**Kick-off memo: pneumatic mini slide**

An assembly plant that runs and repairs its own pick-and-place machines needs a narrow, double-acting air slide to feed, lift and press small workpieces. It will take 2,000 a year. Our factory cost should stay near €75.

**Duty**
- Stroke 10 mm; theoretical thrust 17 N outward and at least 11 N inward at 6 bar.
- Filtered air, 1.5 to 10 bar. A level load must still move at 1.5 bar.
- Payload 365 g at 0.2 m/s, or 30 g at 0.5 m/s. The slide stops itself at both ends, up to 2 cycles a second.
- At full stroke it bears 150 N midway between the two top threads: upright, or across at 4 mm below the top face.
- Dry indoor hall.

**Room**
- Slides stand side by side at 18 mm pitch.
- Height up to 43 mm, retracted length up to 57 mm, mass up to 120 g.

**Connections, heights from the base**
- Tools: four M3 in the front, 9 wide by 15 high, centred at 14.5 mm; two M3 on top, 13.5 and 33.5 mm behind the front.
- Mounting: from either flank, M3 screws through or M4 screws in, at 5 and 24 mm; or four M3 in the rear, 11 wide by 20 high, centred at 14.5 mm.
- Air: two M5 ports in the rear, 17 mm apart, centred at 14.5 mm; M5 ports on the flanks as well.
- The plant's 4 mm round magnetic switches must fit on either flank.

**Repair**
The plant's fitters must be able to change seals and end stops at the bench with hand tools, without disturbing the guide.

**Our shop**
We are a small-parts machining shop. Our grinding wheels can be dressed to straight flanks only, and new moulds must open in one line, without side slides.

---

## What sizes the slide

17 N at 6 bar needs 17/0.6 = 28.3 mm², a 6 mm bore. A 3 mm rod leaves 21.2 mm², or 12.7 N inward. A 4 mm rod would leave 15.7 mm² and 9.4 N, below the 11 N asked.

At 1.5 bar the inward pull is only 3.2 N. I allow about 2 N for the seals, so 1.2 N is left for guide friction.

The moving parts weigh an estimated 36 g. The blow at the stops is then ½ × 0.401 kg × 0.2² = 0.008 J, and the light, fast load gives the same.

## Fitting it into an 18 mm pitch

| Layout | Result |
|---|---|
| Guide bars beside the cylinder | 8 mm cylinder seat + two 7 mm ball bushes = 22 mm before any wall: too wide |
| Guide above the cylinder | 16 mm wide, 39 mm high: chosen |

The cylinder axis lies at 14.5 mm, in the centre of the front tool pattern, so thrust reaches the tool without pitching it. The balls run 16 mm higher. An L-shaped table joins the two.

Lengthwise, the clip recess (3.8), rod cover (8.9), retainer (0.6), buffer (2.5), magnet holder (2.45), piston (5.6), stroke (10), second buffer (2.5) and rear cover (6.15) add up to a 42.5 mm body. A 6 mm front plate and a 2.5 mm gap make 51 mm retracted.

The housing holds roughly 13 cm³ of metal. In steel that alone is about 100 g, so body and table are aluminium.

## A guide that runs on 1.2 N

| Guide | Result |
|---|---|
| Plain slide | 3.6 N of payload, 33 mm ahead of the middle of a 30 mm guide, makes about 8 N of reactions; at 0.2 friction that is 1.6 N, so it stalls |
| Recirculating 3 mm balls | Return rows beside the loaded ones: 13.4 + 2 × 3 = 19.4 mm, too wide |
| Balls in cages | Each cage travels only 5 mm: chosen |

Two rows of seven 3 mm balls stand 8.2 mm apart, at 4.2 mm pitch. At full stroke their middle lies 9.8 mm behind the 150 N load, which makes 1.47 Nm. The worst contact is on an end ball:

- Upright: 150/14 × 1.41 = 15.1 N, plus 1470 × 12.6/988 × 1.41 = 26.4 N, so 42 N.
- Across: the same 42 N, plus roll of 150 × 4.5/(8.2 × 7) × 1.41 = 17 N, so 58 N.

A 3 mm ball on a flat hardened flank may bear about 71 N (4200 MPa). With 2 mm balls, ten to a row, a contact would see 42 N against 32 N allowed.

The grooves are plain 90° vees, which our wheels can grind. A 1 mm wide relief in each root gives the wheel room.

A tab on each cage runs in a notch of the rail's foot and corrects creep. The table would have to overrun by 1.7 mm to pinch a cage. Buffer squeeze, clip play and coupling float together make 0.9 mm.

## Stopping 0.008 J

Shock absorbers would take a large bite out of €75, and this energy doesn't need them. Two identical polyurethane rings do the work. At an estimated 130 N/mm, energy plus the thrust at 10 bar squeezes the front one 0.63 mm (82 N) and the rear one 0.55 mm (72 N).

## Keeping the guide from bending the rod

A rigid joint would force guide errors into the rod bush. Instead, a slotted nut locks against the spigot of a hexagon collar, and the table's 2.7 mm web floats between them: 0.2 mm to each side and 0.15 mm along the stroke.

The rod runs in a polymer bush and a lip seal. Its 2.8 mm step stops 1.2 mm short of the bush when retracted.

## Air without outside pipes

The lower rear port feeds the rear chamber through a 1.2 mm drilling. The upper one feeds the front chamber through a 1.6 mm passage above the bore. Both open beyond the ends of the bore, so no seal crosses a hole. At 0.5 m/s the piston draws 14 cm³/s, which is 12.5 m/s through 1.2 mm.

Four flank ports come plugged. There are no cables on the slide; switches slide into four slots and sense a ring magnet beside the piston. Valve and flow controls stay outside.

## Materials and processes at 2,000 a year

| Pieces | Material | Process, and what it asks of the shape |
|---|---|---|
| Body | aluminium 6061-T6 | Extruded with its slots and top channel, sawn, machined, anodised |
| Table | aluminium 6061-T6 | Slice of an angle, milled, anodised |
| Rail, carriage | 100Cr6, 60 HRC | Milled soft, hardened, ground; straight flanks, relieved roots |
| End plates, seal retainer | stainless 304 | Laser-cut flat |
| Ball cages | acetal | Injection moulded; staggered lips, no undercut |
| Buffers | TPU | Injection moulded |
| Piston rod | stainless 303 | Turned, two flats milled, then ground over its sealing length |
| Piston, magnet holder, rod cover, nut, collar | stainless 303 | Turned from bar |
| Rear cover | aluminium 6061-T6 | Turned, socket broached, anodised |

The cost aim decides 100Cr6 over a hardenable stainless steel. The hall is dry and the guide is greased.

Bought: balls, seals, O-rings, guide ring, bush, magnet, circlip, plugs and screws.

## Assembly and bench repair

1. Press the passage balls into the body and fit the plugs.
2. Build the cartridge over the rod's tail: rod cover with bush and seals, retainer, buffer, magnet holder, magnet, piston. The M3 thread never passes the seal.
3. Push the cartridge in from the front and fit the circlip. Screw in the rear cover with its buffer.
4. Lower the rail with its loaded cages and screw it down. Slide on the carriage and fit its rear end plate.
5. Set the collar, fit the table and lock the nut. Threadlocker goes on all threads.

For repair, the table comes off after the nut and four screws, then the collar, the circlip and the cartridge. The end plates catch on the cages, so the carriage stays on its rail. A 4 mm key opens the rear cover.

## Check against the memo

| Target | Verdict |
|---|---|
| 2,000 a year | Not shown; served by extruded profiles, bar work and two small moulds. Machine hours are to be added up |
| €75 | Not costed; served by 100Cr6, straight vees, plain buffers and the extruded body. Every piece must be priced before release |
| Stroke 10 mm | Met at the piston, between unsqueezed buffers. The table loses 0.15 mm to the coupling's float and gains the squeeze and 0.1 mm of clip play: 10.2 mm at 6 bar, 10.0 mm at 1.5 bar. The plant must say if that will do |
| 17 N out, 11 N in | Met: 17.0 and 12.7 N, theoretical |
| Level load at 1.5 bar | To be tested; about 1.2 N to spare inward |
| 10 bar | To be tested for leaks. The wall at the 8 mm seat is 0.67 mm at its thinnest: 1 × 4/0.67 = 6 MPa. The flank ports' threads come within 0.4 mm of the switch slots |
| 365 g and 30 g, 2 cycles a second | Squeeze calculated; buffer life to be tested |
| 150 N upright or across | Raceways met: 42 and 58 N a contact, against 71 N. The rail's thin walls are not yet worked out |
| 18 mm pitch | Met: 16 mm |
| Height 43, length 57 mm | Met: 39 and 51 mm |
| 120 g | Met: an estimated 90 g |
| Tool, mounting, air and switch connections | Met: M3 at 9 × 15 in front, 13.5 and 33.5 on top, 11 × 20 in the rear; M4 with a 3.3 mm core at 5 and 24; M5 17 apart, and on the flanks; 4.2 mm slots. Whether the magnet trips the switches is to be tested |
| Dry hall | Met; 100Cr6 would rust in the wet |
| Bench repair | Met with hand tools, one of them a forked driver. Soft jaws would find only 4 mm of smooth rod ahead of its step, so two flats there take a 2.5 mm spanner while the collar and piston are turned; threadlocker must be renewed |
| Shop limits | Met: straight flanks, two-part moulds |

**Trade-offs and open points**
- 150 N upright on the front plate would put 105 N on a contact and dent the raceways. The limit there is about 100 N.
- 150 N across at the very top face gives 73 N, slightly too much.
- The coupling's 0.15 mm float is backlash along the stroke.
- The end positions can't be adjusted, and they shift with pressure: 28/130 = 0.22 mm at 10 bar.
- Top load screws must reach 4 to 4.5 mm deep, no more.
- Only 0.4 mm of rail is left between each screw counterbore and the groove roots. I must work out its stress at 58 N a contact, and have hardened samples checked for cracks.
- Nothing holds a hanging load if the air fails, unless pilot-operated check valves are fitted outside. I have yet to ask if the plant will fit them wherever the slide lifts. Even then it sinks as the seals leak, and the trapped air must be let out before repair.

design.py (build123d, millimetres) builds the pieces and their assembly, and ends with product, the parts list, where each made piece names the folder of its shop programs. Its other words: bodies: what moves as one, the first standing still; joins: how the copies of a body hold; joints: a tree, each at 0 in the pose drawn; flexible: thin and springy; stops: copies that meet at the end of a range; couples: gears, screws, belts and cables; order: each copy with the way it comes from, and how far; show: about six seconds of the product at work; stands: false if it is held, hung or bolted down; mounted: what a wall, door or bench holds; planet: wheels on a carrier; carries: the load of its use; yearly: how many are made in a year; spec: the ratings, loads, sizes and flows of such a product; drives: what moves each axis; tools: tool points with their payload.

FILE: design.py
"""Narrow pneumatic mini slide with a ball cage guide: 6 mm bore, 10 mm stroke, double-acting.

x runs from the front plate to the rear, 0 at the body's front face."""

import math

from build123d import *


# ---- Main sizes
WIDTH, HEIGHT = 16, 39
BORE_D, ROD_D, ROD_Z = 6, 3, 14.5
STROKE = 10
EDGE = 0.3  # broken outer edges
LEAD = 0.3  # lead-in of seats and spigots
MOUTH, FINE_MOUTH = 0.25, 0.1  # countersinks of tapped and counterbored holes
DRILL_POINT = 140
PITCH = {1.6: 0.35, 2: 0.4, 3: 0.5, 4: 0.7, 5: 0.8, 7: 0.5}  # ISO metric; the M7 is a fine thread
CORE = {d: round(d - pitch, 2) for d, pitch in PITCH.items()}

# ---- Body: profile
BODY_L, BODY_H, BODY_EDGE = 42.5, 31, 0.2
LIP_T, LEDGE_Z = 1, 28.7
SEAT_W, SEAT_Z = 9.6, 27.2
SLOT_D, SLOT_Y, SLOT_PITCH = 4.2, 5.8, 7  # four C-slots; 4 mm round proximity switches slide in from the ends
SLOT_MOUTH, SLOT_FLAT = 3, 0.4
# Body: mounting holes, tapped M4; M3 screws pass through them
MOUNT_M, MOUNT_X, MOUNT_Z = 4, 4, (5, 24)
MOUNT_BORE_D, MOUNT_BORE_DEPTH = 6, 3.3
REAR_M, REAR_PATTERN, REAR_THREAD, REAR_DRILL = 3, (11, 20), 5, 6
# Body: M5 air ports, ISO 16030; the lower extends, the upper retracts
PORT_M, PORT_X, PORT_PITCH = 5, 32.5, 17
PORT_Z = (ROD_Z - PORT_PITCH / 2, ROD_Z + PORT_PITCH / 2)
REAR_PORT_THREAD, REAR_PORT_DRILL = 6.3, 12.9  # a plug fits any port
PLUG_L, PLUG_SUNK, PLUG_MOUTH = 6, 0.1, 0.15  # the plugs are set with thread sealant
# Body: air passages, closed by balls that are pressed in with sealant
PASSAGE_D, PASSAGE_Z = 1.6, 21.75
INLET_D, FRONT_INLET_X, REAR_INLET_X = 1.2, 14.3, 35.4  # both open beyond the ends of the bore, so no seal crosses them
PASSAGE_END_X = FRONT_INLET_X - PASSAGE_D / 2
PLUG_BALL_D, PLUG_BALL_SUNK = 2.5, 1.5
BALL_SEAT_D, BALL_SEAT_DEPTH, BALL_PILOT_D, BALL_PILOT_DEPTH = 2.45, 2, 2.3, 2.6

# ---- Cylinder, from the front
COVER_SEAT_D, COVER_D = 8, 7.94
CLIP_X, CLIP_T, CLIP_GROOVE_D, CLIP_GROOVE_W = 3, 0.8, 8.4, 0.9  # DIN 472, 8 x 0.8
ROD_COVER_X = CLIP_X + CLIP_T
CLIP_GROOVE_X = ROD_COVER_X - CLIP_GROOVE_W  # the groove's play lies in front, so the clip seats on the longest stack
NOSE_BORE, NOSE_L = 3.5, 3.2  # the rod's step retracts into the cover's nose and stays 1.2 short of the bush
BUSH_SEAT_D, BUSH_D, BUSH_BORE, BUSH_L = 4.5, 4.55, 3.1, 4  # pressed in, the bore closes to 3.05
BUSH_X = ROD_COVER_X + NOSE_L
ROD_SEAL_X = BUSH_X + BUSH_L
SEAL_POCKET_D, SEAL_POCKET_L, ROD_SEAL_L, LIP_SQUEEZE = 5, 1.7, 1.6, 0.1
RETAINER_D, RETAINER_HOLE, RETAINER_T = 7.8, 3.6, 0.6
RETAINER_X = ROD_SEAL_X + SEAL_POCKET_L
ROD_COVER_L, SHOULDER_X = RETAINER_X - ROD_COVER_X, RETAINER_X + RETAINER_T
ANTEROOM_D, ANTEROOM_L = 6.5, 2  # room for the front buffer and its air, before the bore begins
ORING_BORE, ORING_CORD, ORING_GROOVE_D, ORING_GROOVE_W, ROD_COVER_LAND = 6, 1, 6.4, 1.3, 2
ROD_COVER_GROOVE = ROD_COVER_L - ROD_COVER_LAND - ORING_GROOVE_W
# Buffers of 90 Shore A, 130 N/mm: 0.008 J and the thrust at 10 bar squeeze the front one 0.63 mm and the rear one 0.55 mm
BUFFER_D, BUFFER_BORE, BUFFER_T = 5.5, 3.6, 2.5
BEAD_D, BEAD_T, BUFFER_NOTCH = 2.8, 0.8, (0.8, 0.3)  # the bead grips the rod or the rear cover's stud; the notch lets air past
STUD_D, STUD_L = 3.4, 1.3  # leaves the rear buffer 1.2 mm to give
HOLDER_D, HOLDER_T, HOLDER_HUB_D, HOLDER_HUB_L, HOLDER_BORE = 5.6, 0.8, 3.4, 1.65, 2.05
MAGNET_D, MAGNET_BORE, MAGNET_L = 5.5, 3.5, 1.5
PISTON_D, PISTON_L, PISTON_LAND, PISTON_EDGE = 5.8, 5.6, 0.7, 0.15
RING_D, RING_W, RING_GAP, RING_GROOVE_D, RING_GROOVE_W = 5.96, 1.8, 0.6, 5, 1.9  # the guide ring keeps the piston off the bore
PISTON_GROOVE_AT, PISTON_GROOVE_D, PISTON_GROOVE_W = 2 * PISTON_LAND + RING_GROOVE_W, 3.6, 1.2
PISTON_SEAL_W, PISTON_SEAL_WAIST, PISTON_SEAL_BEAD = 0.9, 0.45, 0.7  # squeezed 8%, it drags about 1 N
PISTON_SLOT = (1, 0.5)  # width and depth; takes a driver
HOLDER_L = HOLDER_T + HOLDER_HUB_L
HOLDER_X = SHOULDER_X + BUFFER_T
PISTON_X = HOLDER_X + HOLDER_L
REAR_BUFFER_X = PISTON_X + PISTON_L + STROKE
REAR_COVER_X = REAR_BUFFER_X + BUFFER_T
REAR_COVER_L = BODY_L - REAR_COVER_X
REAR_COVER_M, REAR_RELIEF_D, REAR_RELIEF_W = 7, 6.3, 1.1  # the fine thread runs out in its relief; tightened to 1 Nm
REAR_HEAD_D, REAR_HEAD_L, REAR_LAND = 7.85, 2.8, 1  # the thread centres the cover and the land seats it
REAR_COVER_GROOVE = REAR_COVER_L - REAR_HEAD_L + REAR_LAND
REAR_COVER_THREAD, REAR_COVER_DRILL = 6.9, 7.65  # depths in the body
SOCKET_AF, SOCKET_DEPTH, SOCKET_PILOT_D, SOCKET_PILOT_DEPTH = 4, 3, 4.1, 3.6

# ---- Table; lengths from its front face
TABLE_L, LEG_T, PLATE_T, PLATE_Z, TABLE_FILLET, TOE_R = 51, 7.5, 6, 1, 0.2, 1
TABLE_W = WIDTH - 0.4  # runs clear of a plate that either flank of the body is bolted to
PLATE_GAP = 2.5  # to the body, retracted
TABLE_X = -(PLATE_T + PLATE_GAP + STROKE)
LEG_Z = HEIGHT - LEG_T
LOAD_M, FRONT_PATTERN, TOP_HOLES = 3, (9, 15), (13.5, 33.5)  # for 2 Nm, screws pass right through the top threads: 4 to 4.5 deep
NUT_BORE_D, NUT_BORE_DEPTH, NUT_BORE_EDGE = 11.6, 3.3, 0.2
ROD_HOLE_D = 5.2  # the coupling floats in it, 0.2 to each side
GUIDE_M, GUIDE_CENTRE, GUIDE_PATTERN = 2, 30, (17, 6.2)
GUIDE_BORE_D, GUIDE_BORE_DEPTH, GUIDE_BORE_EDGE = 4.3, 3, 0.15
GUIDE_HOLE_D, TABLE_SCREW_L = 2.4, 3
CHANNEL_W, CHANNEL_Z, CHANNEL_START, CHANNEL_R = 13.5, 35.2, 7, 3.2

# ---- Rod and coupling
ROD_SUNK, ROD_TIP = 0.2, 0.4
ROD_THREAD_L = 9.5
ROD_X = TABLE_X + ROD_SUNK
ROD_L = HOLDER_X - ROD_X
STEP_AT, STEP_W, STEP_D = 13.6, 0.5, 2.8  # the step where the ground length begins
FLATS_AF, FLATS_AT, FLATS_L = 2.5, 10, 3.2  # for a 2.5 mm spanner, between the thread and the step
TAIL_M, TAIL_L, TAIL_THREAD_L = 2, 6, 4.6  # takes the piston, with sealing threadlocker
TAIL_CONE_D, TAIL_CONE_L = 2.8, 0.4  # the rod seal goes on from the tail, heel first, up this cone
NUT_D, NUT_L, NUT_EDGE, NUT_SLOT = 7, 3, 0.2, (1.2, 1)  # for a forked driver, 0.4 Nm
COLLAR_AF, COLLAR_T, SPIGOT_D, END_FLOAT = 7, 2.3, 4.8, 0.15
COLLAR_D = 7.7  # over its turned corners, which enter the body's recess while the rear buffer gives
SPIGOT_L = PLATE_T - NUT_BORE_DEPTH + END_FLOAT  # the nut locks against the spigot, and the plate floats between nut and hexagon

# ---- Ball cage guide; heights from the line of the balls
BALL_D, BALL_Y, BALL_Z, BALL_PITCH, BALLS = 3, 4.1, 30.5, 4.2, 7
VEE = BALL_D / 2 * math.sqrt(2)
ROOT_W, ROOT_DEPTH = 1, 1.7  # the grinding relief in each groove's root, from the ball's centre
RAIL_L, RAIL_W, RAIL_TOP, RAIL_EDGE = 36.5, 6.8, 1.6, 0.2
RAIL_X, RAIL_BASE = RAIL_L / 2, SEAT_Z - BALL_Z
FOOT_W, FOOT_TOP = SEAT_W - 0.06, -2.35
RAIL_SCREWS, RAIL_PITCH, RAIL_SCREW_L = 3, 9.5, 5
RAIL_BORE_D, RAIL_BORE_DEPTH, RAIL_HOLE_D, RAIL_THREAD, RAIL_DRILL = 4, 2.55, 2.4, 3.25, 3.85
RAIL_HOLES = [(i - (RAIL_SCREWS - 1) / 2) * RAIL_PITCH for i in range(RAIL_SCREWS)]
CARRIAGE_L, CARRIAGE_W, CARRIAGE_BOTTOM, CARRIAGE_BEVEL = 37.8, 13.4, -1.5, 0.9
CARRIAGE_GAP, CARRIAGE_ROOF, CARRIAGE_FILLET, BALL_ENTRY_D = 9.8, 1.75, 0.5, 3.6
CARRIAGE_TOP = CHANNEL_Z - BALL_Z
CARRIAGE_X = TABLE_X + GUIDE_CENTRE
TIP_ROOM_D, TIP_ROOM_DEPTH = 3.4, 1  # under each top thread, for the tip of a load screw; ISO 273
TIP_ROOMS = [x - GUIDE_CENTRE for x in TOP_HOLES]
END_M, END_Y, END_Z, END_THREAD, END_DRILL, END_SCREW_L = 1.6, 4.9, 3, 2.6, 3.2, 3
END_T, END_W, END_BOTTOM, END_TOP, END_R = 1, 13.2, -1.3, 4.6, 0.3
END_WINDOW_W, END_WINDOW_TOP, END_HOLE_D = 7.4, 1.9, 1.8
CAGE_L, CAGE_T, CAGE_BOTTOM, CAGE_TOP, CAGE_R = 29.6, 1.2, -2.2, 0.6, 0.15
POCKET_D = 3.1  # it closes to 2.86 at a lip on each face and at the top, where the ball snaps in
SHUT_OFF = 5  # degrees; the slope between a pocket's upper and lower lip, on which the mould's halves meet
CAGE_X = CAGE_L / 2
# Each cage's tab runs in a notch of the rail's foot, where the seat's wall keeps it upright, and which sets it back if it creeps.
# The table would have to overrun an end by 1.7 mm to pinch a cage between notch and end plate.
TAB_L, TAB_BOTTOM, TAB_PLAY = 3, -3.1, 0.9
NOTCH_L, NOTCH_X = TAB_L + STROKE / 2 + 2 * TAB_PLAY, CAGE_X + STROKE / 4 - RAIL_X
BALL_ROW = [(i - (BALLS - 1) / 2) * BALL_PITCH for i in range(BALLS)]

UP, DOWN = (Align.CENTER, Align.CENTER, Align.MIN), (Align.CENTER, Align.CENTER, Align.MAX)
SIDES = (-1, 1)


def point_length(d):
    return d / 2 / math.tan(math.radians(DRILL_POINT / 2))


def corners(pattern):
    return [(a * pattern[0] / 2, b * pattern[1] / 2) for a, b in ((-1, -1), (1, -1), (1, 1), (-1, 1))]


def facing(normal, points):
    """Places on a face that looks along normal."""
    return Locations(*[Plane(origin=p, z_dir=normal) for p in points])


def sunk_hole(d, depth, mouth=MOUTH):
    """A flat-bottomed hole with a countersunk mouth; a thread, at its major diameter."""
    CounterSinkHole(d / 2, d / 2 + mouth, depth, counter_sink_angle=90)


def drilled_hole(d, depth):
    Cylinder(d / 2, depth, align=DOWN, mode=Mode.SUBTRACT)
    with Locations((0, 0, -depth)):
        Cone(0, d / 2, point_length(d), align=DOWN, mode=Mode.SUBTRACT)


def half_section(outline):
    """The section of a turned piece, from (diameter, z) points."""
    with BuildSketch(Plane.XZ) as section:
        Polygon(*[(d / 2, z) for d, z in outline], align=None)
    return section.sketch


def body_profile(seat_w=SEAT_W, seat_z=SEAT_Z):
    """The extruded section, y across and z up."""
    side, radius = WIDTH / 2, SLOT_D / 2
    flank = [(SLOT_Y, radius), (SLOT_Y + SLOT_FLAT, radius), (side, SLOT_MOUTH / 2)]
    with BuildSketch() as profile:
        Rectangle(WIDTH, BODY_H, align=(Align.CENTER, Align.MIN))
        with Locations((0, LEDGE_Z)):
            Rectangle(WIDTH - 2 * LIP_T, BODY_H, align=(Align.CENTER, Align.MIN), mode=Mode.SUBTRACT)
        with Locations((0, seat_z)):
            Rectangle(seat_w, BODY_H, align=(Align.CENTER, Align.MIN), mode=Mode.SUBTRACT)
        for s in SIDES:
            for z in (ROD_Z - SLOT_PITCH / 2, ROD_Z + SLOT_PITCH / 2):
                with BuildLine():
                    mouth = Polyline(*[(s * y, z + h) for y, h in flank], *[(s * y, z - h) for y, h in reversed(flank)])
                    ThreePointArc(mouth @ 1, (s * (SLOT_Y - radius), z), mouth @ 0)
                make_face(mode=Mode.SUBTRACT)
        chamfer([v for v in profile.vertices() if abs(v.X) > side - 0.01], BODY_EDGE)
    return profile.sketch


def make_body():
    side = WIDTH / 2
    with BuildPart() as body:
        extrude(Plane.YZ * body_profile(), BODY_L, dir=(1, 0, 0))
        ends = body.faces().filter_by(Plane.YZ).edges()
        chamfer([e for e in ends if e.center().Z < SEAT_Z - 1 or abs(e.center().Y) > side - LIP_T + 0.01], BODY_EDGE)
        # rod cover seat, circlip groove and cylinder bore, with a 30 degree lead-in for the piston seal
        with facing((-1, 0, 0), [(0, 0, ROD_Z)]):
            sunk_hole(COVER_SEAT_D, SHOULDER_X)
            with Locations((0, 0, -SHOULDER_X)):
                sunk_hole(ANTEROOM_D, ANTEROOM_L)
            with Locations((0, 0, -SHOULDER_X - ANTEROOM_L)):
                CounterSinkHole(BORE_D / 2, ANTEROOM_D / 2, BODY_L, counter_sink_angle=60)
            with Locations((0, 0, -CLIP_GROOVE_X)):
                Cylinder(CLIP_GROOVE_D / 2, CLIP_GROOVE_W, align=DOWN, mode=Mode.SUBTRACT)
        # rear cover seat and thread
        with facing((1, 0, 0), [(BODY_L, 0, ROD_Z)]):
            sunk_hole(COVER_SEAT_D, REAR_HEAD_L)
            Hole(REAR_COVER_M / 2, REAR_COVER_THREAD)
            with Locations((0, 0, -REAR_COVER_DRILL)):
                CounterSinkHole(BORE_D / 2, CORE[REAR_COVER_M] / 2, 1, counter_sink_angle=60)
        # rear ports and rear mounting threads
        with facing((1, 0, 0), [(BODY_L, 0, z) for z in PORT_Z]):
            sunk_hole(PORT_M, REAR_PORT_THREAD)
            Hole(CORE[PORT_M] / 2, REAR_PORT_DRILL)
        with facing((1, 0, 0), [(BODY_L, y, ROD_Z + z) for y, z in corners(REAR_PATTERN)]):
            sunk_hole(REAR_M, REAR_THREAD)
            drilled_hole(CORE[REAR_M], REAR_DRILL)
        # side ports and cross holes; the far flank is like the near one
        for s in SIDES:
            with facing((0, s, 0), [(PORT_X, s * side, z) for z in PORT_Z]):
                sunk_hole(PORT_M, side, PLUG_MOUTH)
            with facing((0, s, 0), [(MOUNT_X, s * side, z) for z in MOUNT_Z]):
                sunk_hole(MOUNT_BORE_D, MOUNT_BORE_DEPTH)
                with Locations((0, 0, -MOUNT_BORE_DEPTH)):
                    sunk_hole(MOUNT_M, side)
        # rail threads
        with facing((0, 0, 1), [(RAIL_X + x, 0, SEAT_Z) for x in RAIL_HOLES]):
            sunk_hole(GUIDE_M, RAIL_THREAD, FINE_MOUTH)
            Hole(CORE[GUIDE_M] / 2, RAIL_DRILL)
        # air passages: the upper port to the front chamber, the lower to the rear chamber
        with facing((1, 0, 0), [(BODY_L, 0, PASSAGE_Z)]):
            drilled_hole(PASSAGE_D, BODY_L - PASSAGE_END_X)
        for x, z, way in ((FRONT_INLET_X, SEAT_Z, 1), (REAR_INLET_X, 0, -1)):
            with facing((0, 0, way), [(x, 0, z)]):
                sunk_hole(BALL_SEAT_D, BALL_SEAT_DEPTH)
                drilled_hole(BALL_PILOT_D, BALL_PILOT_DEPTH)
                Cylinder(INLET_D / 2, abs(z - ROD_Z), align=DOWN, mode=Mode.SUBTRACT)
    return body.part


def table_profile():
    """The L, x along and z up."""
    with BuildSketch() as profile:
        Polygon((0, PLATE_Z), (PLATE_T, PLATE_Z), (PLATE_T, LEG_Z), (TABLE_L, LEG_Z), (TABLE_L, HEIGHT), (0, HEIGHT), align=None)
        fillet(profile.vertices().sort_by_distance((PLATE_T, LEG_Z, 0))[0], TABLE_FILLET)
        fillet(profile.vertices().sort_by_distance((PLATE_T, PLATE_Z, 0))[0], TOE_R)
    return profile.sketch


def make_table():
    with BuildPart() as table:
        extrude(Plane.XZ * table_profile(), TABLE_W / 2, both=True)
        across = [e for e in table.edges().filter_by(Axis.Y) if abs(e.center().X - PLATE_T) > 2 * TOE_R]
        chamfer([*table.faces().filter_by(Plane.XZ).edges(), *across], EDGE)
        # channel for the carriage
        with BuildSketch(Plane.XY.offset(CHANNEL_Z)):
            with Locations((CHANNEL_START, 0)):
                RectangleRounded(TABLE_L, CHANNEL_W, CHANNEL_R, align=(Align.MIN, Align.CENTER))
        extrude(amount=PLATE_Z - CHANNEL_Z, mode=Mode.SUBTRACT)
        # lead-in at its rear end
        with BuildSketch(Plane.YZ.offset(TABLE_L - EDGE)):
            with Locations((0, CHANNEL_Z)):
                Rectangle(CHANNEL_W, LEG_T, align=(Align.CENTER, Align.MAX))
        extrude(amount=2 * EDGE, taper=-45, mode=Mode.SUBTRACT)
        # top: load threads and guide screws
        with Locations(*[(x, 0, HEIGHT) for x in TOP_HOLES]):
            sunk_hole(LOAD_M, LEG_T)
        with Locations(*[(GUIDE_CENTRE + x, y, HEIGHT) for x, y in corners(GUIDE_PATTERN)]):
            sunk_hole(GUIDE_BORE_D, GUIDE_BORE_DEPTH, GUIDE_BORE_EDGE)
            Hole(GUIDE_HOLE_D / 2, LEG_T)
        # front: load threads and rod coupling
        with facing((-1, 0, 0), [(0, y, ROD_Z + z) for y, z in corners(FRONT_PATTERN)]):
            sunk_hole(LOAD_M, PLATE_T + 1)
        with facing((-1, 0, 0), [(0, 0, ROD_Z)]):
            sunk_hole(NUT_BORE_D, NUT_BORE_DEPTH, NUT_BORE_EDGE)
            with Locations((0, 0, -NUT_BORE_DEPTH)):
                sunk_hole(ROD_HOLE_D, PLATE_T, FINE_MOUTH)
    return table.part


def raceway(way, flank):
    """The section of a groove that lies outside (1) or inside (-1) the far row of balls; flank is how far it opens."""
    half = [(ROOT_DEPTH, ROOT_W / 2), (VEE - ROOT_W / 2, ROOT_W / 2), (VEE - flank, flank)]
    return [(BALL_Y + way * y, way * s * z) for s, points in ((1, half), (-1, half[::-1])) for y, z in points]


def make_rail():
    """Origin in the middle, on the line of the balls. The notches in its foot take the cages' tabs."""
    foot, head = FOOT_W / 2, RAIL_W / 2
    with BuildPart() as rail:
        with BuildSketch(Plane.YZ):
            Polygon((0, RAIL_BASE), (foot - RAIL_EDGE, RAIL_BASE), (foot, RAIL_BASE + RAIL_EDGE), (foot, FOOT_TOP), (head, FOOT_TOP),
                    (head, RAIL_TOP), (0, RAIL_TOP), align=None)
            Polygon(*raceway(-1, RAIL_W), align=None, mode=Mode.SUBTRACT)
            mirror(about=Plane.YZ)
        extrude(amount=RAIL_L / 2, both=True)
        for s in SIDES:
            with BuildSketch(Plane.XZ.offset(s * head)):
                with Locations((NOTCH_X, RAIL_BASE)):
                    Rectangle(NOTCH_L, FOOT_TOP - RAIL_BASE, align=(Align.CENTER, Align.MIN))
            extrude(amount=s * foot, mode=Mode.SUBTRACT)
        with Locations(*[(x, 0, RAIL_TOP) for x in RAIL_HOLES]):
            CounterBoreHole(RAIL_HOLE_D / 2, RAIL_BORE_D / 2, RAIL_BORE_DEPTH)
    return rail.part


def make_carriage():
    """Origin in the middle, on the line of the balls."""
    side, inner = CARRIAGE_W / 2, CARRIAGE_GAP / 2
    with BuildPart() as carriage:
        with BuildSketch(Plane.YZ) as section:
            Polygon((0, CARRIAGE_ROOF), (inner, CARRIAGE_ROOF), (inner, CARRIAGE_BOTTOM), (side - CARRIAGE_BEVEL, CARRIAGE_BOTTOM),
                    (side, CARRIAGE_BOTTOM + CARRIAGE_BEVEL), (side, CARRIAGE_TOP - LEAD), (side - LEAD, CARRIAGE_TOP), (0, CARRIAGE_TOP), align=None)
            fillet(section.vertices().sort_by_distance((inner, CARRIAGE_ROOF, 0))[0], CARRIAGE_FILLET)
            Polygon(*raceway(1, -CARRIAGE_BOTTOM), align=None, mode=Mode.SUBTRACT)
            mirror(about=Plane.YZ)
        extrude(amount=CARRIAGE_L / 2, both=True)
        with Locations(*[(x, y, CARRIAGE_TOP) for x, y in corners(GUIDE_PATTERN)]):
            sunk_hole(GUIDE_M, CARRIAGE_TOP, FINE_MOUTH)
        with Locations(*[(x, 0, CARRIAGE_TOP) for x in TIP_ROOMS]):
            Hole(TIP_ROOM_D / 2, TIP_ROOM_DEPTH)
        for end in SIDES:
            with facing((end, 0, 0), [(end * CARRIAGE_L / 2, s * END_Y, END_Z) for s in SIDES]):
                Hole(END_M / 2, END_THREAD)
                drilled_hole(CORE[END_M], END_DRILL)
            with facing((end, 0, 0), [(end * CARRIAGE_L / 2, s * BALL_Y, 0) for s in SIDES]):
                Cone(0, BALL_ENTRY_D / 2, BALL_ENTRY_D / 2, align=DOWN, mode=Mode.SUBTRACT)
    return carriage.part


def end_plate_outline():
    """Corners of the end plate, counter-clockwise."""
    side, window = END_W / 2, END_WINDOW_W / 2
    return [(side, END_TOP), (-side, END_TOP), (-side, END_BOTTOM), (-window, END_BOTTOM),
            (-window, END_WINDOW_TOP), (window, END_WINDOW_TOP), (window, END_BOTTOM), (side, END_BOTTOM)]


def make_end_plate():
    with BuildPart() as plate:
        with BuildSketch() as blank:
            Polygon(*end_plate_outline(), align=None)
            fillet(blank.vertices(), END_R)
            with Locations(*[(s * END_Y, END_Z) for s in SIDES]):
                Circle(END_HOLE_D / 2, mode=Mode.SUBTRACT)
        extrude(amount=END_T)
    return plate.part


def half_pocket():
    """The upper half of a ball's pocket: straight toward the near face, spherical toward the far one."""
    radius = POCKET_D / 2
    with BuildPart() as pocket:
        with BuildSketch(Plane.YZ):
            with BuildLine():
                shank = Polyline((radius, 0), (-CAGE_T, 0), (-CAGE_T, -radius), (0, -radius))
                RadiusArc(shank @ 0, shank @ 1, radius)
            make_face()
        revolve(axis=Axis.Y)
        split(bisect_by=Plane.XY.rotated((SHUT_OFF, 0, 0)))
    return pocket.part


def make_ball_cage():
    """A comb whose pockets keep the balls on every side; their lips are staggered, so none is undercut. Origin in the middle, on the line of the balls."""
    pocket = half_pocket()
    with BuildPart() as cage:
        with BuildSketch(Plane.XZ) as comb:
            with Locations((0, CAGE_BOTTOM)):
                Rectangle(CAGE_L, CAGE_TOP - CAGE_BOTTOM, align=(Align.CENTER, Align.MIN))
            Rectangle(TAB_L, -TAB_BOTTOM, align=(Align.CENTER, Align.MAX))
            fillet(comb.vertices().filter_by_position(Axis.Y, TAB_BOTTOM - 1, 0), CAGE_R)
        extrude(amount=CAGE_T / 2, both=True)
        with GridLocations(BALL_PITCH, 0, BALLS, 1):
            for turn in (0, 180):
                add(pocket, rotation=(turn, 0, 0), mode=Mode.SUBTRACT)
    return cage.part


def make_piston_rod():
    """M3 at the tip, M2 at the tail."""
    end = ROD_L + TAIL_L
    with BuildPart() as rod:
        revolve(half_section([
            (0, 0), (ROD_D - 2 * ROD_TIP, 0), (ROD_D, ROD_TIP), (ROD_D, STEP_AT), (STEP_D, STEP_AT), (STEP_D, STEP_AT + STEP_W), (ROD_D, STEP_AT + STEP_W),
            (ROD_D, ROD_L - TAIL_CONE_L), (TAIL_CONE_D, ROD_L), (TAIL_M, ROD_L), (TAIL_M, end - LEAD), (TAIL_M - 2 * LEAD, end), (0, end)]), Axis.Z)
        with Locations(*[(s * (FLATS_AF + ROD_D) / 2, 0, FLATS_AT) for s in SIDES]):
            Box(ROD_D, ROD_D, FLATS_L, align=UP, mode=Mode.SUBTRACT)
    return rod.part


def make_magnet_holder():
    with BuildPart() as holder:
        revolve(half_section([
            (HOLDER_BORE + 2 * PISTON_EDGE, 0), (HOLDER_D - 2 * PISTON_EDGE, 0), (HOLDER_D, PISTON_EDGE), (HOLDER_D, HOLDER_T), (HOLDER_HUB_D, HOLDER_T),
            (HOLDER_HUB_D, HOLDER_L - PISTON_EDGE), (HOLDER_HUB_D - 2 * PISTON_EDGE, HOLDER_L), (HOLDER_BORE, HOLDER_L), (HOLDER_BORE, PISTON_EDGE)]), Axis.Z)
    return holder.part


def make_piston():
    """The guide ring lies in the front groove and the seal in the rear one."""
    ring_end, groove_end = PISTON_LAND + RING_GROOVE_W, PISTON_GROOVE_AT + PISTON_GROOVE_W
    with BuildPart() as piston:
        revolve(half_section([
            (0, 0), (PISTON_D - 2 * LEAD, 0), (PISTON_D, LEAD), (PISTON_D, PISTON_LAND), (RING_GROOVE_D, PISTON_LAND), (RING_GROOVE_D, ring_end),
            (PISTON_D, ring_end), (PISTON_D, PISTON_GROOVE_AT), (PISTON_GROOVE_D, PISTON_GROOVE_AT), (PISTON_GROOVE_D, groove_end),
            (PISTON_D, groove_end), (PISTON_D, PISTON_L - LEAD), (PISTON_D - 2 * LEAD, PISTON_L), (0, PISTON_L)]), Axis.Z)
        with facing((0, 0, -1), [(0, 0, 0)]):
            sunk_hole(TAIL_M, PISTON_L + 1, 0.15)
        with Locations((0, 0, PISTON_L)):
            Box(2 * PISTON_D, *PISTON_SLOT, align=DOWN, mode=Mode.SUBTRACT)
    return piston.part


def make_rod_cover():
    """The bush goes in from the rear, against the nose, and the rod seal behind it."""
    groove_end, pocket = ROD_COVER_GROOVE + ORING_GROOVE_W, ROD_COVER_L - SEAL_POCKET_L
    with BuildPart() as cover:
        revolve(half_section([
            (NOSE_BORE + 2 * LEAD, 0), (COVER_D - 2 * LEAD, 0), (COVER_D, LEAD), (COVER_D, ROD_COVER_GROOVE), (ORING_GROOVE_D, ROD_COVER_GROOVE),
            (ORING_GROOVE_D, groove_end), (COVER_D, groove_end), (COVER_D, ROD_COVER_L - LEAD), (COVER_D - 2 * LEAD, ROD_COVER_L),
            (SEAL_POCKET_D + 2 * LEAD, ROD_COVER_L), (SEAL_POCKET_D, ROD_COVER_L - LEAD), (SEAL_POCKET_D, pocket), (BUSH_SEAT_D + 2 * FINE_MOUTH, pocket),
            (BUSH_SEAT_D, pocket - FINE_MOUTH), (BUSH_SEAT_D, NOSE_L), (NOSE_BORE, NOSE_L), (NOSE_BORE, LEAD)]), Axis.Z)
    return cover.part


def make_seal_retainer():
    with BuildPart() as retainer:
        with BuildSketch():
            Circle(RETAINER_D / 2)
            Circle(RETAINER_HOLE / 2, mode=Mode.SUBTRACT)
        extrude(amount=RETAINER_T)
    return retainer.part


def make_rear_cover():
    """Origin on the face that bears the buffer, whose bead snaps over the stud."""
    head, groove_end = REAR_COVER_L - REAR_HEAD_L, REAR_COVER_GROOVE + ORING_GROOVE_W
    with BuildPart() as cover:
        revolve(half_section([
            (0, -STUD_L), (STUD_D - 2 * LEAD, -STUD_L), (STUD_D, LEAD - STUD_L), (STUD_D, -BEAD_T), (BEAD_D, -BEAD_T), (BEAD_D, 0),
            (REAR_COVER_M - 2 * LEAD, 0), (REAR_COVER_M, LEAD), (REAR_COVER_M, head - REAR_RELIEF_W), (REAR_RELIEF_D, head - REAR_RELIEF_W),
            (REAR_RELIEF_D, head), (REAR_HEAD_D, head), (REAR_HEAD_D, REAR_COVER_GROOVE), (ORING_GROOVE_D, REAR_COVER_GROOVE), (ORING_GROOVE_D, groove_end),
            (REAR_HEAD_D, groove_end), (REAR_HEAD_D, REAR_COVER_L - PISTON_EDGE), (REAR_HEAD_D - 2 * PISTON_EDGE, REAR_COVER_L), (0, REAR_COVER_L)]), Axis.Z)
        # socket for a 4 mm hexagon key, ISO 2936
        with Locations((0, 0, REAR_COVER_L)):
            sunk_hole(SOCKET_PILOT_D, SOCKET_PILOT_DEPTH, LEAD)
        with BuildSketch(Plane.XY.offset(REAR_COVER_L)):
            RegularPolygon(SOCKET_AF / 2, 6, major_radius=False)
        extrude(amount=-SOCKET_DEPTH, mode=Mode.SUBTRACT)
    return cover.part


def make_buffer():
    """Origin on its seat; the notched face takes the blow."""
    with BuildPart() as buffer:
        revolve(half_section([(BEAD_D, 0), (BUFFER_D, 0), (BUFFER_D, BUFFER_T), (BUFFER_BORE, BUFFER_T), (BUFFER_BORE, BEAD_T), (BEAD_D, BEAD_T)]), Axis.Z)
        with Locations((0, 0, BUFFER_T)):
            Box(2 * BUFFER_D, *BUFFER_NOTCH, align=DOWN, mode=Mode.SUBTRACT)
    return buffer.part


def make_slotted_nut():
    with BuildPart() as nut:
        Cylinder(NUT_D / 2, NUT_L, align=UP)
        chamfer(nut.edges().filter_by(GeomType.CIRCLE), NUT_EDGE)
        with facing((0, 0, -1), [(0, 0, 0)]):
            sunk_hole(ROD_D, NUT_L)
        with Locations((0, 0, NUT_L)):
            sunk_hole(ROD_D, NUT_L)
        Box(NUT_SLOT[0], 2 * NUT_D, NUT_SLOT[1], align=UP, mode=Mode.SUBTRACT)
    return nut.part


def make_hexagon_collar():
    """For a 7 mm spanner. Origin on the face that bears on the table."""
    bevel = (COLLAR_D - COLLAR_AF) / 2 * math.tan(math.radians(30))
    with BuildPart() as collar:
        with BuildSketch():
            RegularPolygon(COLLAR_AF / 2, 6, major_radius=False)
        extrude(amount=COLLAR_T)
        revolve(half_section([(0, 0), (COLLAR_D, 0), (COLLAR_D, COLLAR_T - bevel), (COLLAR_AF, COLLAR_T), (0, COLLAR_T)]), Axis.Z, mode=Mode.INTERSECT)
        Cylinder(SPIGOT_D / 2, SPIGOT_L, align=DOWN)
        chamfer(collar.edges().group_by(Axis.Z)[0], LEAD)
        with Locations((0, 0, COLLAR_T)):
            sunk_hole(ROD_D, COLLAR_T + SPIGOT_L)
    return collar.part


# ---- Bought parts
def make_cap_screw(length):
    """ISO 4762, M2."""
    head_d, head_h, key = 3.8, 2, 1.5
    with BuildPart() as screw:
        Cylinder(head_d / 2, head_h, align=UP)
        Cylinder(GUIDE_M / 2, length, align=DOWN)
        chamfer(screw.edges().group_by(Axis.Z)[-1] + screw.edges().group_by(Axis.Z)[0], 0.2)
        with BuildSketch(Plane.XY.offset(head_h)):
            RegularPolygon(key / 2, 6, major_radius=False, rotation=15)
        extrude(amount=-1.1, mode=Mode.SUBTRACT)
    return screw.part


def make_plate_screw():
    """ISO 1207, M1.6."""
    head_d, head_h, slot = 3, 1.1, (0.4, 0.5)
    with BuildPart() as screw:
        Cylinder(head_d / 2, head_h, align=UP)
        Cylinder(END_M / 2, END_SCREW_L, align=DOWN)
        chamfer(screw.edges().group_by(Axis.Z)[-1] + screw.edges().group_by(Axis.Z)[0], 0.15)
        with Locations((0, 0, head_h)):
            Box(2 * head_d, *slot, align=DOWN, mode=Mode.SUBTRACT)
    return screw.part


def make_port_plug():
    """ISO 4026, M5."""
    key, depth = 2.5, 2
    with BuildPart() as plug:
        Cylinder(PORT_M / 2, PLUG_L, align=DOWN)
        chamfer(plug.edges().group_by(Axis.Z)[0], 0.6)
        chamfer(plug.edges().group_by(Axis.Z)[-1], 0.4)
        with BuildSketch():
            RegularPolygon(key / 2, 6, major_radius=False)
        extrude(amount=-depth, mode=Mode.SUBTRACT)
        Cone(0, 0.6 * key, 0.35 * key, align=DOWN, mode=Mode.SUBTRACT)
    return plug.part


def make_circlip():
    """DIN 472, 8 x 0.8, as it sits in its groove; the gap looks along +y."""
    back, eye_d, hole_d, eye_at, eye_angle = 1.1, 2.2, 1, 2.9, 32
    with BuildPart() as clip:
        with BuildSketch():
            Circle(CLIP_GROOVE_D / 2)
            with Locations((0, 0.2)):
                Circle(CLIP_GROOVE_D / 2 - back + 0.2, mode=Mode.SUBTRACT)
            reach = CLIP_GROOVE_D * math.tan(math.radians(eye_angle))
            Polygon((0, 0), (reach, CLIP_GROOVE_D), (-reach, CLIP_GROOVE_D), align=None, mode=Mode.SUBTRACT)
            with PolarLocations(eye_at, 2, 90 - eye_angle, 4 * eye_angle):
                Circle(eye_d / 2)
                Circle(hole_d / 2, mode=Mode.SUBTRACT)
        extrude(amount=CLIP_T)
    return clip.part


def make_rod_seal():
    """A U-cup whose lips look toward the piston, drawn with their free spread."""
    inner, outer, middle, lip = ROD_D - 2 * LIP_SQUEEZE, SEAL_POCKET_D + 2 * LIP_SQUEEZE, (ROD_D + SEAL_POCKET_D) / 2, ROD_SEAL_L - 0.2
    with BuildPart() as seal:
        revolve(half_section([
            (ROD_D + 0.1, 0), (SEAL_POCKET_D - 0.1, 0), (SEAL_POCKET_D, lip / 2), (outer, lip), (outer - 0.5, ROD_SEAL_L), (middle + 0.2, lip / 2),
            (middle - 0.2, lip / 2), (inner + 0.5, ROD_SEAL_L), (inner, lip), (ROD_D, lip / 2)]), Axis.Z)
    return seal.part


def make_piston_seal():
    """A slim double-acting ring: a foot, a waist that flexes and one round bead, drawn with its free height."""
    inner, bead = PISTON_GROOVE_D / 2, BORE_D / 2 + LIP_SQUEEZE - PISTON_SEAL_BEAD / 2
    with BuildPart() as seal:
        with BuildSketch(Plane.XZ):
            with Locations((inner, 0)):
                RectangleRounded(PISTON_SEAL_WAIST, PISTON_SEAL_W, 0.15, align=(Align.MIN, Align.CENTER))
                Rectangle(bead - inner, PISTON_SEAL_WAIST, align=(Align.MIN, Align.CENTER))
            with Locations((bead, 0)):
                Circle(PISTON_SEAL_BEAD / 2)
        revolve(axis=Axis.Z)
    return seal.part


def make_guide_ring():
    """Split, so that it springs into its groove."""
    with BuildPart() as ring:
        Cylinder(RING_D / 2, RING_W, align=UP)
        Hole(RING_GROOVE_D / 2)
        Box(RING_D, RING_GAP, RING_W, align=(Align.MIN, Align.CENTER, Align.MIN), mode=Mode.SUBTRACT)
    return ring.part


def make_o_ring():
    with BuildPart() as ring:
        Torus((ORING_BORE + ORING_CORD) / 2, ORING_CORD / 2)
    return ring.part


def make_rod_bush():
    """Drawn as it is sold: outside and bore are both oversize by what the press fit takes."""
    with BuildPart() as bush:
        Cylinder(BUSH_D / 2, BUSH_L, align=UP)
        chamfer(bush.edges().group_by(Axis.Z)[0], LEAD)
        Hole(BUSH_BORE / 2)
    return bush.part


def make_ring_magnet():
    with BuildPart() as magnet:
        Cylinder(MAGNET_D / 2, MAGNET_L, align=UP)
        Hole(MAGNET_BORE / 2)
        chamfer(magnet.edges().filter_by(GeomType.CIRCLE), 0.15)
    return magnet.part


def make_ball(d):
    with BuildPart() as ball:
        Sphere(d / 2)
    return ball.part


def on_rod(x, way=1):
    """A place on the cylinder's axis, with the piece's z toward the rear (1) or the front (-1)."""
    return Location((x, 0, ROD_Z), (0, 90 * way, 0))


def across_guide(x):
    return Plane((x, 0, BALL_Z), x_dir=(0, 1, 0), z_dir=(1, 0, 0)).location


def copies(name, first, last):
    return [f"{name}-{n}" for n in range(first, last + 1)]


def thread(male, d, start, end):
    return {"male": male, "d": d, "pitch": PITCH[d], "from": list(start), "to": list(end)}


def push_at(bar):
    """The piston's force outward, in newtons."""
    return round(bar / 10 * math.pi * BORE_D ** 2 / 4, 1)

FRONT, REAR, ABOVE, BELOW = [-1, 0, 0], [1, 0, 0], [0, 0, 1], [0, 0, -1]
TRAVEL = [-STROKE, 0]
GUIDE_LOAD, LOAD_X = 150, TABLE_X + sum(TOP_HOLES) / 2  # newtons, across or upright, between the two load threads of the top
# The balls roll between rail and carriage, so each cage travels half as far as the table.
CAGES = {-1: "near cage", 1: "far cage"}
ROLLING = [(n, s, x) for n, (s, x) in enumerate(((s, x) for s in SIDES for x in BALL_ROW), 1)]

if __name__ == "__main__":
    end_plate, cage, buffer, o_ring = make_end_plate(), make_ball_cage(), make_buffer(), make_o_ring()
    guide_ball, plug_ball, port_plug = make_ball(BALL_D), make_ball(PLUG_BALL_D), make_port_plug()
    table_screw, rail_screw, plate_screw = make_cap_screw(TABLE_SCREW_L), make_cap_screw(RAIL_SCREW_L), make_plate_screw()
    assembly = Compound(children=[
        Location((0, 0, 0)) * make_body(),  # Body-1
        *[Location((PORT_X, s * (WIDTH / 2 - PLUG_SUNK), z), (-90 * s, 0, 0)) * port_plug for s in SIDES for z in PORT_Z],  # Port plug
        Location((FRONT_INLET_X, 0, SEAT_Z - PLUG_BALL_SUNK)) * plug_ball,  # Passage ball-1
        Location((REAR_INLET_X, 0, PLUG_BALL_SUNK)) * plug_ball,  # Passage ball-2
        on_rod(CLIP_X) * make_circlip(),  # Circlip-1
        on_rod(BUSH_X) * make_rod_bush(),  # Rod bush-1
        on_rod(ROD_COVER_X) * make_rod_cover(),  # Rod cover-1
        on_rod(ROD_SEAL_X) * make_rod_seal(),  # Rod seal-1
        on_rod(RETAINER_X) * make_seal_retainer(),  # Seal retainer-1
        on_rod(ROD_COVER_X + ROD_COVER_GROOVE + ORING_GROOVE_W / 2) * o_ring,  # Cover seal-1
        on_rod(REAR_COVER_X) * make_rear_cover(),  # Rear cover-1
        on_rod(REAR_COVER_X + REAR_COVER_GROOVE + ORING_GROOVE_W / 2) * o_ring,  # Cover seal-2
        on_rod(HOLDER_X, -1) * buffer,  # Buffer-1
        on_rod(REAR_COVER_X, -1) * buffer,  # Buffer-2
        on_rod(ROD_X) * make_piston_rod(),  # Piston rod-1
        on_rod(HOLDER_X) * make_magnet_holder(),  # Magnet holder-1
        on_rod(HOLDER_X + HOLDER_T) * make_ring_magnet(),  # Ring magnet-1
        on_rod(PISTON_X) * make_piston(),  # Piston-1
        on_rod(PISTON_X + PISTON_LAND + (RING_GROOVE_W - RING_W) / 2) * make_guide_ring(),  # Guide ring-1
        on_rod(PISTON_X + PISTON_GROOVE_AT + PISTON_GROOVE_W / 2) * make_piston_seal(),  # Piston seal-1
        Location((RAIL_X, 0, BALL_Z)) * make_rail(),  # Rail-1
        *[Location((RAIL_X + x, 0, BALL_Z + RAIL_TOP - RAIL_BORE_DEPTH)) * rail_screw for x in RAIL_HOLES],  # Rail screw
        *[Location((CAGE_X, s * BALL_Y, BALL_Z)) * cage for s in SIDES],  # Ball cage
        *[Location((CAGE_X + x, s * BALL_Y, BALL_Z), (90, 0, 0)) * guide_ball for n, s, x in ROLLING],  # Guide ball
        Location((CARRIAGE_X, 0, BALL_Z)) * make_carriage(),  # Carriage-1
        across_guide(CARRIAGE_X - CARRIAGE_L / 2 - END_T) * end_plate,  # End plate-1
        across_guide(CARRIAGE_X + CARRIAGE_L / 2) * end_plate,  # End plate-2
        *[Location((CARRIAGE_X + end * (CARRIAGE_L / 2 + END_T), s * END_Y, BALL_Z + END_Z), (0, 90 * end, 0)) * plate_screw for end in SIDES for s in SIDES],  # Plate screw
        Location((TABLE_X, 0, 0)) * make_table(),  # Table-1
        *[Location((CARRIAGE_X + x, y, HEIGHT - GUIDE_BORE_DEPTH)) * table_screw for x, y in corners(GUIDE_PATTERN)],  # Table screw
        on_rod(TABLE_X + PLATE_T) * make_hexagon_collar(),  # Hexagon collar-1
        on_rod(TABLE_X + PLATE_T - SPIGOT_L - NUT_L) * make_slotted_nut(),  # Slotted nut-1
    ])

# Supply: air at 1.5 to 10 bar from an outside 5/2 valve, to the two M5 ports in the rear face; at 6 bar 17 N out and 13 N in.
# The slide has no cables or boards; the ring magnet works optional proximity switches in the slots.
product = {
    "name": "Pneumatic mini slide, 6 mm bore, 10 mm stroke",
    "yearly": 2000,
    "pieces": {
        "Body": {"folder": "body", "material": "aluminium 6061-T6", "finish": "anodised aluminium",
                 "threads": [thread(False, REAR_COVER_M, (BODY_L - REAR_HEAD_L, 0, ROD_Z), (BODY_L - REAR_COVER_THREAD, 0, ROD_Z))]},
        "Table": {"folder": "table", "material": "aluminium 6061-T6", "finish": "anodised aluminium"},
        "Rail": {"folder": "rail", "material": "bearing steel 100Cr6", "finish": "steel"},
        "Carriage": {"folder": "carriage", "material": "bearing steel 100Cr6", "finish": "steel"},
        "End plate": {"folder": "end_plate", "material": "stainless steel 304", "finish": "stainless steel"},
        "Ball cage": {"folder": "ball_cage", "material": "acetal (POM)", "finish": "black plastic"},
        "Piston rod": {"folder": "piston_rod", "material": "stainless steel 303", "finish": "stainless steel",
                       "threads": [thread(True, ROD_D, (0, 0, 0), (0, 0, ROD_THREAD_L)), thread(True, TAIL_M, (0, 0, ROD_L + TAIL_L), (0, 0, ROD_L + TAIL_L - TAIL_THREAD_L))]},
        "Magnet holder": {"folder": "magnet_holder", "material": "stainless steel 303", "finish": "stainless steel"},
        "Piston": {"folder": "piston", "material": "stainless steel 303", "finish": "stainless steel",
                   "threads": [thread(False, TAIL_M, (0, 0, 0), (0, 0, PISTON_L))]},
        "Rod cover": {"folder": "rod_cover", "material": "stainless steel 303", "finish": "stainless steel"},
        "Seal retainer": {"folder": "seal_retainer", "material": "stainless steel 304", "finish": "stainless steel"},
        "Rear cover": {"folder": "rear_cover", "material": "aluminium 6061-T6", "finish": "anodised aluminium",
                       "threads": [thread(True, REAR_COVER_M, (0, 0, 0), (0, 0, REAR_COVER_L - REAR_HEAD_L - REAR_RELIEF_W))]},
        "Buffer": {"folder": "buffer", "material": "TPU", "finish": "#c9a23a plastic"},
        "Slotted nut": {"folder": "slotted_nut", "material": "stainless steel 303", "finish": "stainless steel",
                        "threads": [thread(False, ROD_D, (0, 0, 0), (0, 0, NUT_L))]},
        "Hexagon collar": {"folder": "hexagon_collar", "material": "stainless steel 303", "finish": "stainless steel",
                           "threads": [thread(False, ROD_D, (0, 0, -SPIGOT_L), (0, 0, COLLAR_T))]},
        "Table screw": {"bought": f"ISO4762 M2x{TABLE_SCREW_L}", "finish": "stainless steel"},
        "Rail screw": {"bought": f"ISO4762 M2x{RAIL_SCREW_L}", "finish": "stainless steel"},
        "Plate screw": {"bought": "slotted cheese head screw ISO 1207 M1.6 x 3, A2", "material": "stainless steel 304", "finish": "stainless steel",
                        "threads": [thread(True, END_M, (0, 0, 0), (0, 0, -END_SCREW_L))]},
        "Port plug": {"bought": f"ISO4026 M5x{PLUG_L}", "finish": "stainless steel"},
        "Guide ball": {"bought": f"BALL {BALL_D}", "finish": "stainless steel"},  # hardened stainless, sorted by diameter to run without play
        "Passage ball": {"bought": f"BALL {PLUG_BALL_D}"},
        "Circlip": {"bought": "internal circlip DIN 472 8 x 0.8", "material": "spring steel", "finish": "steel", "flexible": True},
        "Cover seal": {"bought": f"ORING {ORING_BORE}x{ORING_CORD}", "material": "rubber NBR", "finish": "black rubber"},
        "Rod seal": {"bought": "pneumatic rod lip seal, U-cup 3 x 5 x 1.6, polyurethane, 10 bar", "material": "TPU", "finish": "#2f6fb0 plastic"},
        "Piston seal": {"bought": "pneumatic piston seal, double-acting, low friction, 6 x 3.6 x 0.9, HNBR, 10 bar", "material": "rubber NBR", "finish": "black rubber"},  # NBR stands for HNBR
        "Guide ring": {"bought": "split piston guide ring 6 x 5 x 1.8, acetal", "material": "acetal (POM)", "finish": "white plastic", "flexible": True},
        "Rod bush": {"bought": "polymer plain bearing bush 3 x 4.5 x 4, bore E10 after pressing", "finish": "dark grey plastic",
                     "material": "PA6-GF30"},
        "Ring magnet": {"bought": "ring magnet NdFeB 5.5 x 3.5 x 1.5, axial, nickel plated", "finish": "nickel", "grams": 0.16,
                        "material": "steel"},
    },
    "bodies": {
        "body": ["Body-1"],
        "table": ["Table-1", "Carriage-1", *copies("End plate", 1, 2), *copies("Plate screw", 1, 4), *copies("Table screw", 1, 4), "Hexagon collar-1",
                  "Slotted nut-1", "Piston rod-1", "Buffer-1", "Magnet holder-1", "Ring magnet-1", "Piston-1", "Guide ring-1", "Piston seal-1"],
        "near cage": ["Ball cage-1"],
        "far cage": ["Ball cage-2"],
        **{f"ball {n}": [f"Guide ball-{n}"] for n, s, x in ROLLING},
    },
    # Anaerobic compound locks every thread and seals the piston's and the plugs'; it isn't listed as glue
    "joins": [
        ["Passage ball-1", "Body-1", "press"], ["Passage ball-2", "Body-1", "press"], ["Rod bush-1", "Rod cover-1", "press"],
        ["Buffer-1", "Piston rod-1", "press"], ["Buffer-2", "Rear cover-1", "snap"],
    ],
    "joints": [
        {"name": "stroke", "type": "slide", "on": "body", "moves": "table", "at": [CAGE_X, 0, BALL_Z], "axis": FRONT, "range": TRAVEL},
        *[{"name": CAGES[s], "type": "slide", "on": "body", "moves": CAGES[s], "at": [CAGE_X, s * BALL_Y, BALL_Z], "axis": FRONT, "range": [t / 2 for t in TRAVEL]}
          for s in SIDES],
        *[{"name": f"ball {n}", "type": "hinge", "on": CAGES[s], "moves": f"ball {n}", "at": [CAGE_X + x, s * BALL_Y, BALL_Z], "axis": ABOVE} for n, s, x in ROLLING],
    ],
    "couples": [
        *[{"follows": CAGES[s], "drive": "stroke", "ratio": 0.5, "between": [f"Guide ball-{n}", "Rail-1"], "friction": True, "planet": True}
          for n, s, x in ROLLING[::BALLS]],
        *[{"follows": f"ball {n}", "drive": "stroke", "ratio": s * math.degrees(1 / VEE), "between": [f"Guide ball-{n}", "Carriage-1"], "friction": True, "planet": True}
          for n, s, x in ROLLING],
    ],
    "stops": [
        {"joint": "stroke", "at": TRAVEL[0], "between": ["Piston-1", "Buffer-2"]},
        {"joint": "stroke", "at": TRAVEL[1], "between": ["Buffer-1", "Seal retainer-1"]},
    ],
    # Theoretical forces outward; inward they are a quarter less, and the seals take about 2 N
    "drives": [{"joint": "stroke", "by": ["Body-1", "Piston-1"], "rated": push_at(6), "peak": push_at(10), "speed": 500}],
    "tools": [{"on": "Table-1", "at": [TABLE_X, 0, ROD_Z], "payload_kg": 0.365}],  # at 0.2 m/s; 0.03 kg at 0.5 m/s
    "order": [
        {"put": ["Body-1"]},
        {"put": ["Passage ball-1"], "from": ABOVE, "travel": 10},
        {"put": ["Passage ball-2"], "from": BELOW, "travel": 6},
        {"put": copies("Port plug", 1, 2), "from": [0, -1, 0], "travel": 8},
        {"put": copies("Port plug", 3, 4), "from": [0, 1, 0], "travel": 8},
        {"group": "rod cover", "steps": [
            {"put": ["Rod cover-1"]},
            {"put": ["Rod bush-1"], "from": REAR, "travel": 8},
            {"put": ["Rod seal-1"], "from": REAR, "travel": 6},
            {"put": ["Cover seal-1"], "from": REAR, "travel": 6},
        ]},
        # The cover goes on over the rod's tail, so neither the M3 thread nor the step ever passes bush or seal.
        {"group": "cartridge", "steps": [
            {"put": ["Piston rod-1"]},
            {"put": ["@rod cover"], "from": REAR, "travel": 22},
            {"put": ["Seal retainer-1"], "from": REAR, "travel": 12},
            {"put": ["Buffer-1"], "from": REAR, "travel": 12},
            {"put": ["Magnet holder-1"], "from": REAR, "travel": 10},
            {"put": ["Ring magnet-1"], "from": REAR, "travel": 10},
            {"put": ["Piston-1"], "from": REAR, "travel": 8},
            {"put": ["Guide ring-1"], "from": REAR, "travel": 8},
            {"put": ["Piston seal-1"], "from": REAR, "travel": 6},
        ]},
        {"put": ["@cartridge"], "from": FRONT, "travel": 28},
        {"put": ["Circlip-1"], "from": FRONT, "travel": 25},
        {"group": "rear cover", "steps": [
            {"put": ["Rear cover-1"]},
            {"put": ["Cover seal-2"], "from": FRONT, "travel": 8},
            {"put": ["Buffer-2"], "from": FRONT, "travel": 4},
        ]},
        {"put": ["@rear cover"], "from": REAR, "travel": 10},
        # The loaded cages are gripped against the rail and lowered with it; in the seat they stand by themselves.
        *[{"group": CAGES[s], "steps": [
            {"put": [f"Ball cage-{i + 1}"]},
            {"put": copies("Guide ball", i * BALLS + 1, (i + 1) * BALLS), "from": ABOVE, "travel": 5},
        ]} for i, s in enumerate(SIDES)],
        {"group": "rail", "steps": [{"put": ["Rail-1"]}, *[{"put": [f"@{CAGES[s]}"], "from": [0, s, 0], "travel": 5} for s in SIDES]]},
        {"put": ["@rail"], "from": ABOVE, "travel": 10},
        {"put": copies("Rail screw", 1, RAIL_SCREWS), "from": ABOVE, "travel": 12},
        {"group": "carriage", "steps": [
            {"put": ["Carriage-1"]},
            {"put": ["End plate-1"], "from": FRONT, "travel": 5},
            {"put": copies("Plate screw", 1, 2), "from": FRONT, "travel": 8},
        ]},
        {"put": ["@carriage"], "from": FRONT, "travel": 55},
        {"put": ["End plate-2"], "from": ABOVE, "travel": 10},
        {"put": copies("Plate screw", 3, 4), "from": REAR, "travel": 16},
        {"put": ["Hexagon collar-1"], "from": FRONT, "travel": 12},  # set so that the retracted table ends flush with the body
        {"put": ["Table-1"], "from": FRONT, "travel": 55},
        {"put": copies("Table screw", 1, 4), "from": ABOVE, "travel": 10},
        {"put": ["Slotted nut-1"], "from": FRONT, "travel": 8},
    ],
    "show": [
        {"move": {"stroke": TRAVEL[0]}, "seconds": 0.8},
        {"move": {"stroke": TRAVEL[1]}, "seconds": 1.2},
        {"move": {"stroke": TRAVEL[0]}, "seconds": 1.2},
        {"move": {"stroke": TRAVEL[1]}, "seconds": 0.8},
        {"move": {"stroke": TRAVEL[0]}, "seconds": 0.8},
        {"move": {"stroke": TRAVEL[1]}, "seconds": 1.2},
    ],
    "carries": [{"on": ["Table-1"], "newtons": GUIDE_LOAD}],
    "stands": False,
    "mounted": ["Body-1"],
    "spec": {
        "size": [BODY_L - TABLE_X, WIDTH, HEIGHT],
        "grams": 104,
        "mates": [["Body-1", "M5"], ["Body-1", "M4"], ["Body-1", "M3"], ["Table-1", "M3"]],
        "loads": [
            {"in": "Body-1", "bar": 10},
            {"on": "Table-1", "newtons": GUIDE_LOAD, "way": BELOW, "at": [LOAD_X, 0, HEIGHT]},
            {"on": "Table-1", "newtons": GUIDE_LOAD, "way": [0, 1, 0], "at": [LOAD_X, -TABLE_W / 2, CHANNEL_Z]},
        ],
        "flows": [
            {"of": "air", "bar": 10, "in": [BODY_L - 1, 0, PORT_Z[0]], "out": [REAR_BUFFER_X - 2, 0, ROD_Z], "bore": 1},
            {"of": "air", "bar": 10, "in": [BODY_L - 1, 0, PORT_Z[1]], "out": [FRONT_INLET_X, 0, ROD_Z + (BUFFER_D + ANTEROOM_D) / 4], "bore": 1},
        ],
    },
}
